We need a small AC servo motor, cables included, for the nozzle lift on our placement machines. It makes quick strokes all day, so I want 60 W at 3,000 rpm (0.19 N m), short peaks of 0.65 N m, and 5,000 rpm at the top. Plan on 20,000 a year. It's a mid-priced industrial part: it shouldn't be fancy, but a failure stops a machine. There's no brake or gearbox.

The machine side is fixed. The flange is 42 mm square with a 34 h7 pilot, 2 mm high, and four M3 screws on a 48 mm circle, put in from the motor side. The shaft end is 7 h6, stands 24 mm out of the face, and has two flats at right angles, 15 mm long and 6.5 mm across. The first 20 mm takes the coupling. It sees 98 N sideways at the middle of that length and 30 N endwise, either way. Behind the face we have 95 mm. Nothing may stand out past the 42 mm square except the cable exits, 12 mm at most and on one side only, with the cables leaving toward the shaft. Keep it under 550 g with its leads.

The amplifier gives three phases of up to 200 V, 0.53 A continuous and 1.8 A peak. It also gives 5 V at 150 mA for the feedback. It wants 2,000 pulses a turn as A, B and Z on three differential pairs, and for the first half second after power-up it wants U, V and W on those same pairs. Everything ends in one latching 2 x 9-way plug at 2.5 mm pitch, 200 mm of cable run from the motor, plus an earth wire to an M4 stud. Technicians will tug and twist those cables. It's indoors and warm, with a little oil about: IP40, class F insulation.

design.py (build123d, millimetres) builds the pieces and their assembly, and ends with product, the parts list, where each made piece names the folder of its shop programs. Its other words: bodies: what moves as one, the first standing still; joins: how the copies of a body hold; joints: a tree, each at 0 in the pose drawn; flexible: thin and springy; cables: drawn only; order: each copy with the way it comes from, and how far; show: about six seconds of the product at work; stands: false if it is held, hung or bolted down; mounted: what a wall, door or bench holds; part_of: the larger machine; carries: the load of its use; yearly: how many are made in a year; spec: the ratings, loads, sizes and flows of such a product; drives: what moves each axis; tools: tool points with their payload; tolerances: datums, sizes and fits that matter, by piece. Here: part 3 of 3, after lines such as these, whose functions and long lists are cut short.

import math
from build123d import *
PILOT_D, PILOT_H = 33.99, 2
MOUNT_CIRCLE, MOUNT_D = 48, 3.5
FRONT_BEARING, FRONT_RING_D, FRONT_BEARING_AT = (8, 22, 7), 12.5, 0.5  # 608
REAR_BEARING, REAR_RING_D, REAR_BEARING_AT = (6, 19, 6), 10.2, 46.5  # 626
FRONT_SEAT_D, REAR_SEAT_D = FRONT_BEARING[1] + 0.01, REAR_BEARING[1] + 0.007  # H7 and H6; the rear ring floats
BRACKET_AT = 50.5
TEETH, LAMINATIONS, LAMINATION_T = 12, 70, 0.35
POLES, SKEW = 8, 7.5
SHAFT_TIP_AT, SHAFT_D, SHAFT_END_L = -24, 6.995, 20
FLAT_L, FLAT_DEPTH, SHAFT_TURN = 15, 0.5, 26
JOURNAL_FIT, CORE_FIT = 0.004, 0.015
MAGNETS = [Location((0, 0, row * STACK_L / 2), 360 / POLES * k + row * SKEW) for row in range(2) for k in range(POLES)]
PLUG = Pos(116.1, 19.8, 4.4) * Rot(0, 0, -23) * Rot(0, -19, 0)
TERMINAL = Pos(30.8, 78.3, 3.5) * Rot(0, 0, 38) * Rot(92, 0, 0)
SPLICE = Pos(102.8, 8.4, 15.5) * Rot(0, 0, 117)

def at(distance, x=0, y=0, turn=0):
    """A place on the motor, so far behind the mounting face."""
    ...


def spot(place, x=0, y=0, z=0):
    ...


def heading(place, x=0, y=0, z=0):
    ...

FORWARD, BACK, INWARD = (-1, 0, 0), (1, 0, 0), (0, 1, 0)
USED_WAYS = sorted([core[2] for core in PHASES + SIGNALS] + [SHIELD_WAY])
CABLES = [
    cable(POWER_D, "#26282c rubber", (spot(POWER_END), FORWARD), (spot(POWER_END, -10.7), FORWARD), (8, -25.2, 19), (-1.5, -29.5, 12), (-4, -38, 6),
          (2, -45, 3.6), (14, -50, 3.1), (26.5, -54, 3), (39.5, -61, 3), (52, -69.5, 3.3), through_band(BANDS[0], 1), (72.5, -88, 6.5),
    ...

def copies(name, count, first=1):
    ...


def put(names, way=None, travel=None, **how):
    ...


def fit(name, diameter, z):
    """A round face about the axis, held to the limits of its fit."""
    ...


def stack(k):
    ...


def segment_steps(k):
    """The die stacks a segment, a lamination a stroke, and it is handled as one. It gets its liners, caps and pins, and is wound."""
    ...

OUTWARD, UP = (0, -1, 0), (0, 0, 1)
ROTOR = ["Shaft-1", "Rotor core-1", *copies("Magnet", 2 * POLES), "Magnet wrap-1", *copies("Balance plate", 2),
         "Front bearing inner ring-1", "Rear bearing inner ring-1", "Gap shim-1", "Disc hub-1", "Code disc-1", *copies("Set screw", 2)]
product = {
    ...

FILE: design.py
    "tolerances": {
        "Shaft": {"features": [fit("7 h6", SHAFT_D, SHAFT_TIP_AT + SHAFT_END_L / 2),
                               fit("8 k5", FRONT_BEARING[0] + JOURNAL_FIT, FRONT_BEARING_AT + FRONT_BEARING[2] / 2),
                               fit("6 k5", REAR_BEARING[0] + JOURNAL_FIT, REAR_BEARING_AT + REAR_BEARING[2] / 2)]},
        "Front flange": {"features": [fit("34 h7", PILOT_D, -PILOT_H / 2), fit("22 H7", FRONT_SEAT_D, FRONT_BEARING_AT + FRONT_BEARING[2] / 2)]},
        "Rear bracket": {"features": [fit("19 H6", REAR_SEAT_D, REAR_BEARING_AT + REAR_BEARING[2] / 2 - BRACKET_AT)]},
    },
    "bodies": {"housing": ["Frame-1"], "rotor": ROTOR},
    "joins": [
        # the interlocks are clinched in the die
        *[[a, b, "crimp"] for k in range(TEETH) for a, b in zip(stack(k), stack(k)[1:])],
        *[[stack(k)[-1], "Encapsulation-1", "glue"] for k in range(TEETH)],
        *[[f"Coil-{k // 2 + 1}", f"{name}-{k + 1}", "tie"] for name in ("Tooth insulator", "Slot liner") for k in range(2 * TEETH)],
        *[[f"Terminal pin-{k + 1}", f"Tooth insulator-{k // 2 * 2 + 2}", "press"] for k in range(2 * TEETH)],
        *[[name, "Encapsulation-1", "glue"] for name in [*copies("Coil", TEETH), "Frame-1", "Connection board-1"]],
        *[[f"Terminal pin-{k + 1}", name, "solder"] for k in range(2 * TEETH) for name in (f"Coil-{k // 2 + 1}", "Connection board-1")],
        *[[name, "Shaft-1", "press"] for name in ["Rotor core-1", "Front bearing inner ring-1", "Rear bearing inner ring-1"]],
        # retaining compound fills the relief between the core's lands, and holds 20 N m where the tolerances leave the fit light
        ["Rotor core-1", "Shaft-1", "glue"],
        *[[name, on, "glue"] for on in ("Rotor core-1", "Magnet wrap-1") for name in [*copies("Magnet", 2 * POLES), *copies("Balance plate", 2)]],
        ["Retaining ring-1", "Front flange-1", "snap"],
        *[[name, "Encoder base-1", "press"] for name in copies("Dowel", 2)],
        ["Code disc-1", "Disc hub-1", "glue"],
        ["Detector-1", "Detector board-1", "solder"],
        ["Fixed mask-1", "Detector-1", "glue"],
        ["Pin strip-1", "Detector board-1", "solder"],
        ["Strip socket-1", "Main board-1", "solder"],
        ["Emitter-1", "Main board-1", "solder"],
        ["Encoder socket-1", "Main board-1", "solder"],
        ["Encoder plug-1", "Encoder socket-1", "press"],  # a friction lock that fingers undo
        ["Lead sleeve-1", "Frame-1", "glue"],
        ["Nameplate-1", "Frame-1", "glue"],
        ["Dot label-1", "Encoder cover-1", "glue"],
        ["Paper seal-1", "Frame-1", "glue"],
        *[[name, "Plug housing-1", "snap"] for name in copies("Plug contact", len(USED_WAYS))],
        ["Terminal sleeve-1", "Earth terminal-1", "crimp"],
    ],
    "joints": [{"name": "shaft", "type": "hinge", "on": "housing", "moves": "rotor", "at": list(spot(at(0))), "axis": BACK}],
    "drives": [{"joint": "shaft", "by": ["Coil-1", "Magnet-1"], "rated": 0.191, "peak": 0.65, "speed": 30000, "brake": False}],
    # the payload is the shaft's rated side load of 98 N
    "tools": [{"on": "Shaft-1", "at": list(spot(at(SHAFT_TIP_AT + SHAFT_END_L / 2))), "payload_kg": 10}],
    "cables": CABLES,
    "order": [
        put("Frame-1"),
        {"group": "stator", "steps": [
            *[step for k in range(TEETH) for step in (segment_steps(k), put(f"@segment {k + 1}", BACK, 35))],
            put("Connection board-1", BACK, 5)]},
        # the ring goes in on a mandrel in its bore, with 0.08 of play while the frame is at 180 C
        put("@stator", FORWARD, 42),
        put("Lead sleeve-1", OUTWARD, 4),
        # once the frame is cold, the power cores are fed in through the sleeve and soldered to the board from the open rear end
        put("Encapsulation-1", in_place="poured"),
        {"group": "rotor", "steps": [
            # each bearing is pressed on by a sleeve on its inner ring; the flange then slips over the outer ring,
            # and the retaining ring goes in along the bare shaft
            put("Shaft-1"), put(["Front bearing outer ring-1", "Front bearing inner ring-1"], FORWARD, 34),
            put("Front flange-1", FORWARD, 36), put("Retaining ring-1", BACK, 64),
            # on an arbor: a comb spaces the magnets and offsets the rows, and the pack is wrapped, cured and balanced
            {"group": "magnet pack", "steps": [
                put("Rotor core-1"), *[put(f"Magnet-{k + 1}", list(heading(at(0, turn=SHAFT_TURN) * place, x=1)), 5) for k, place in enumerate(MAGNETS)],
                put("Balance plate-1", FORWARD, 5), put("Balance plate-2", BACK, 5), put("Magnet wrap-1", in_place="wound")]},
            # the shaft stands on its tip in the press, so the front bearing takes none of the force
            put("@magnet pack", BACK, 60),
            put(["Rear bearing outer ring-1", "Rear bearing inner ring-1"], BACK, 25)]},
        put("@rotor", FORWARD, 70),
        put(copies("Body screw", 4), FORWARD, 14),
        put("Wave washer-1", BACK, 20),
        put("Rear bracket-1", BACK, 26),
        put(copies("Body screw", 4, 5), BACK, 14),
        {"group": "base", "steps": [put("Encoder base-1"), put(copies("Dowel", 2), BACK, 5)]},
        put("@base", BACK, 15),
        put(copies("Base screw", 2), BACK, 12),
        # the mask is set to the board's edge under a microscope, within 0.01 and 0.1 degrees
        {"group": "detector", "steps": [put("Detector board-1"), put("Detector-1", BACK, 4), put("Fixed mask-1", BACK, 4), put("Pin strip-1", BACK, 5)]},
        put("@detector", BACK, 12),
        put("Detector screw-1", BACK, 8),
        # the height of the mask over the shaft's shoulder is gauged, and gives the shim's grade
        put("Gap shim-1", BACK, 10),
        # the disc is centred by its lines, with the hub clamped on an arbor
        {"group": "disc", "steps": [put("Disc hub-1"), put("Code disc-1", FORWARD, 4)]},
        put("@disc", BACK, 12),
        # Direct current, in at U and out at V and W, holds the rotor at a pole. Under a bench lamp the hub is turned
        # on its round seat to the edge of the U track, and its screws are tightened there.
        *[put(f"Set screw-{k + 1}", list(heading(at(0, turn=SHAFT_TURN + 90 * k), x=1)), 6) for k in range(2)],
        # with the shaft turning, the board is slid along its dowels until A and B stand 90 degrees apart; then both screws are tightened
        put("Detector screw-2", BACK, 8),
        put("Emitter holder-1", BACK, 16),
        {"group": "main board", "steps": [put("Main board-1"), put("Encoder socket-1", BACK, 4), put(["Strip socket-1", "Emitter-1"], FORWARD, 6)]},
        put("@main board", BACK, 8),
        put(copies("Board screw", 2), BACK, 16),
        # the plug goes in while the board lies open, and the cover's slot then slides over its cores
        put("Encoder plug-1", OUTWARD, 10),
        put("Encoder cover-1", BACK, 28),
        put(copies("Cover screw", 2), BACK, 30),
        put("Earth washer-1", OUTWARD, 5),
        put("Earth lug-1", OUTWARD, 5),
        put("Earth screw-1", OUTWARD, 6),
        # bushes and ferrules are on their cables beforehand, and are laid in with them
        put(["Power bush-1", "Encoder bush-1"], OUTWARD, 10),
        put(["Power ferrule-1", "Encoder ferrule-1"], OUTWARD, 10),
        put(["Power outlet-1", "Encoder outlet-1"], OUTWARD, 12),
        put([*copies("Outlet screw", 4), *copies("Tapping screw", 2)], OUTWARD, 14),
        put(["Nameplate-1", "Dot label-1"], UP, 5),
        put("Paper seal-1", (0, 1, 1), 8),
        put("Plug housing-1", UP, 15),
        put(copies("Plug contact", len(USED_WAYS)), list(heading(PLUG, y=-1)), 10),
        put("Earth terminal-1", UP, 10),
        put("Terminal sleeve-1", list(heading(TERMINAL, x=-1)), 8),
        put("Shield splice-1", list(heading(SPLICE, x=1)), 10),
        put([*copies("Band", 2), "Knotted band-1", "Sheath tie-1", "Core tie-1"], in_place="tied"),
    ],
    "show": [{"move": {"shaft": 360}, "seconds": 1}, {"move": {"shaft": 0}, "seconds": 1}, {"move": {"shaft": 90}, "seconds": 0.4},
             {"move": {"shaft": -90}, "seconds": 0.6}, {"move": {"shaft": 1440}, "seconds": 3, "steady": True}],
    "carries": [{"on": ["Shaft-1"], "newtons": 98}, {"on": ["Shaft-1"], "newtons": 30, "way": BACK}],
    "stands": False,
    "mounted": ["Front flange-1"],
    "spec": {"grams": 460, "volts": 200, "watts": 60, "ip": 40, "mates": [["Front flange-1", f"PCD {MOUNT_CIRCLE}"]],
             "loads": [{"joint": "shaft", "newton_metres": 0.65}]},
}
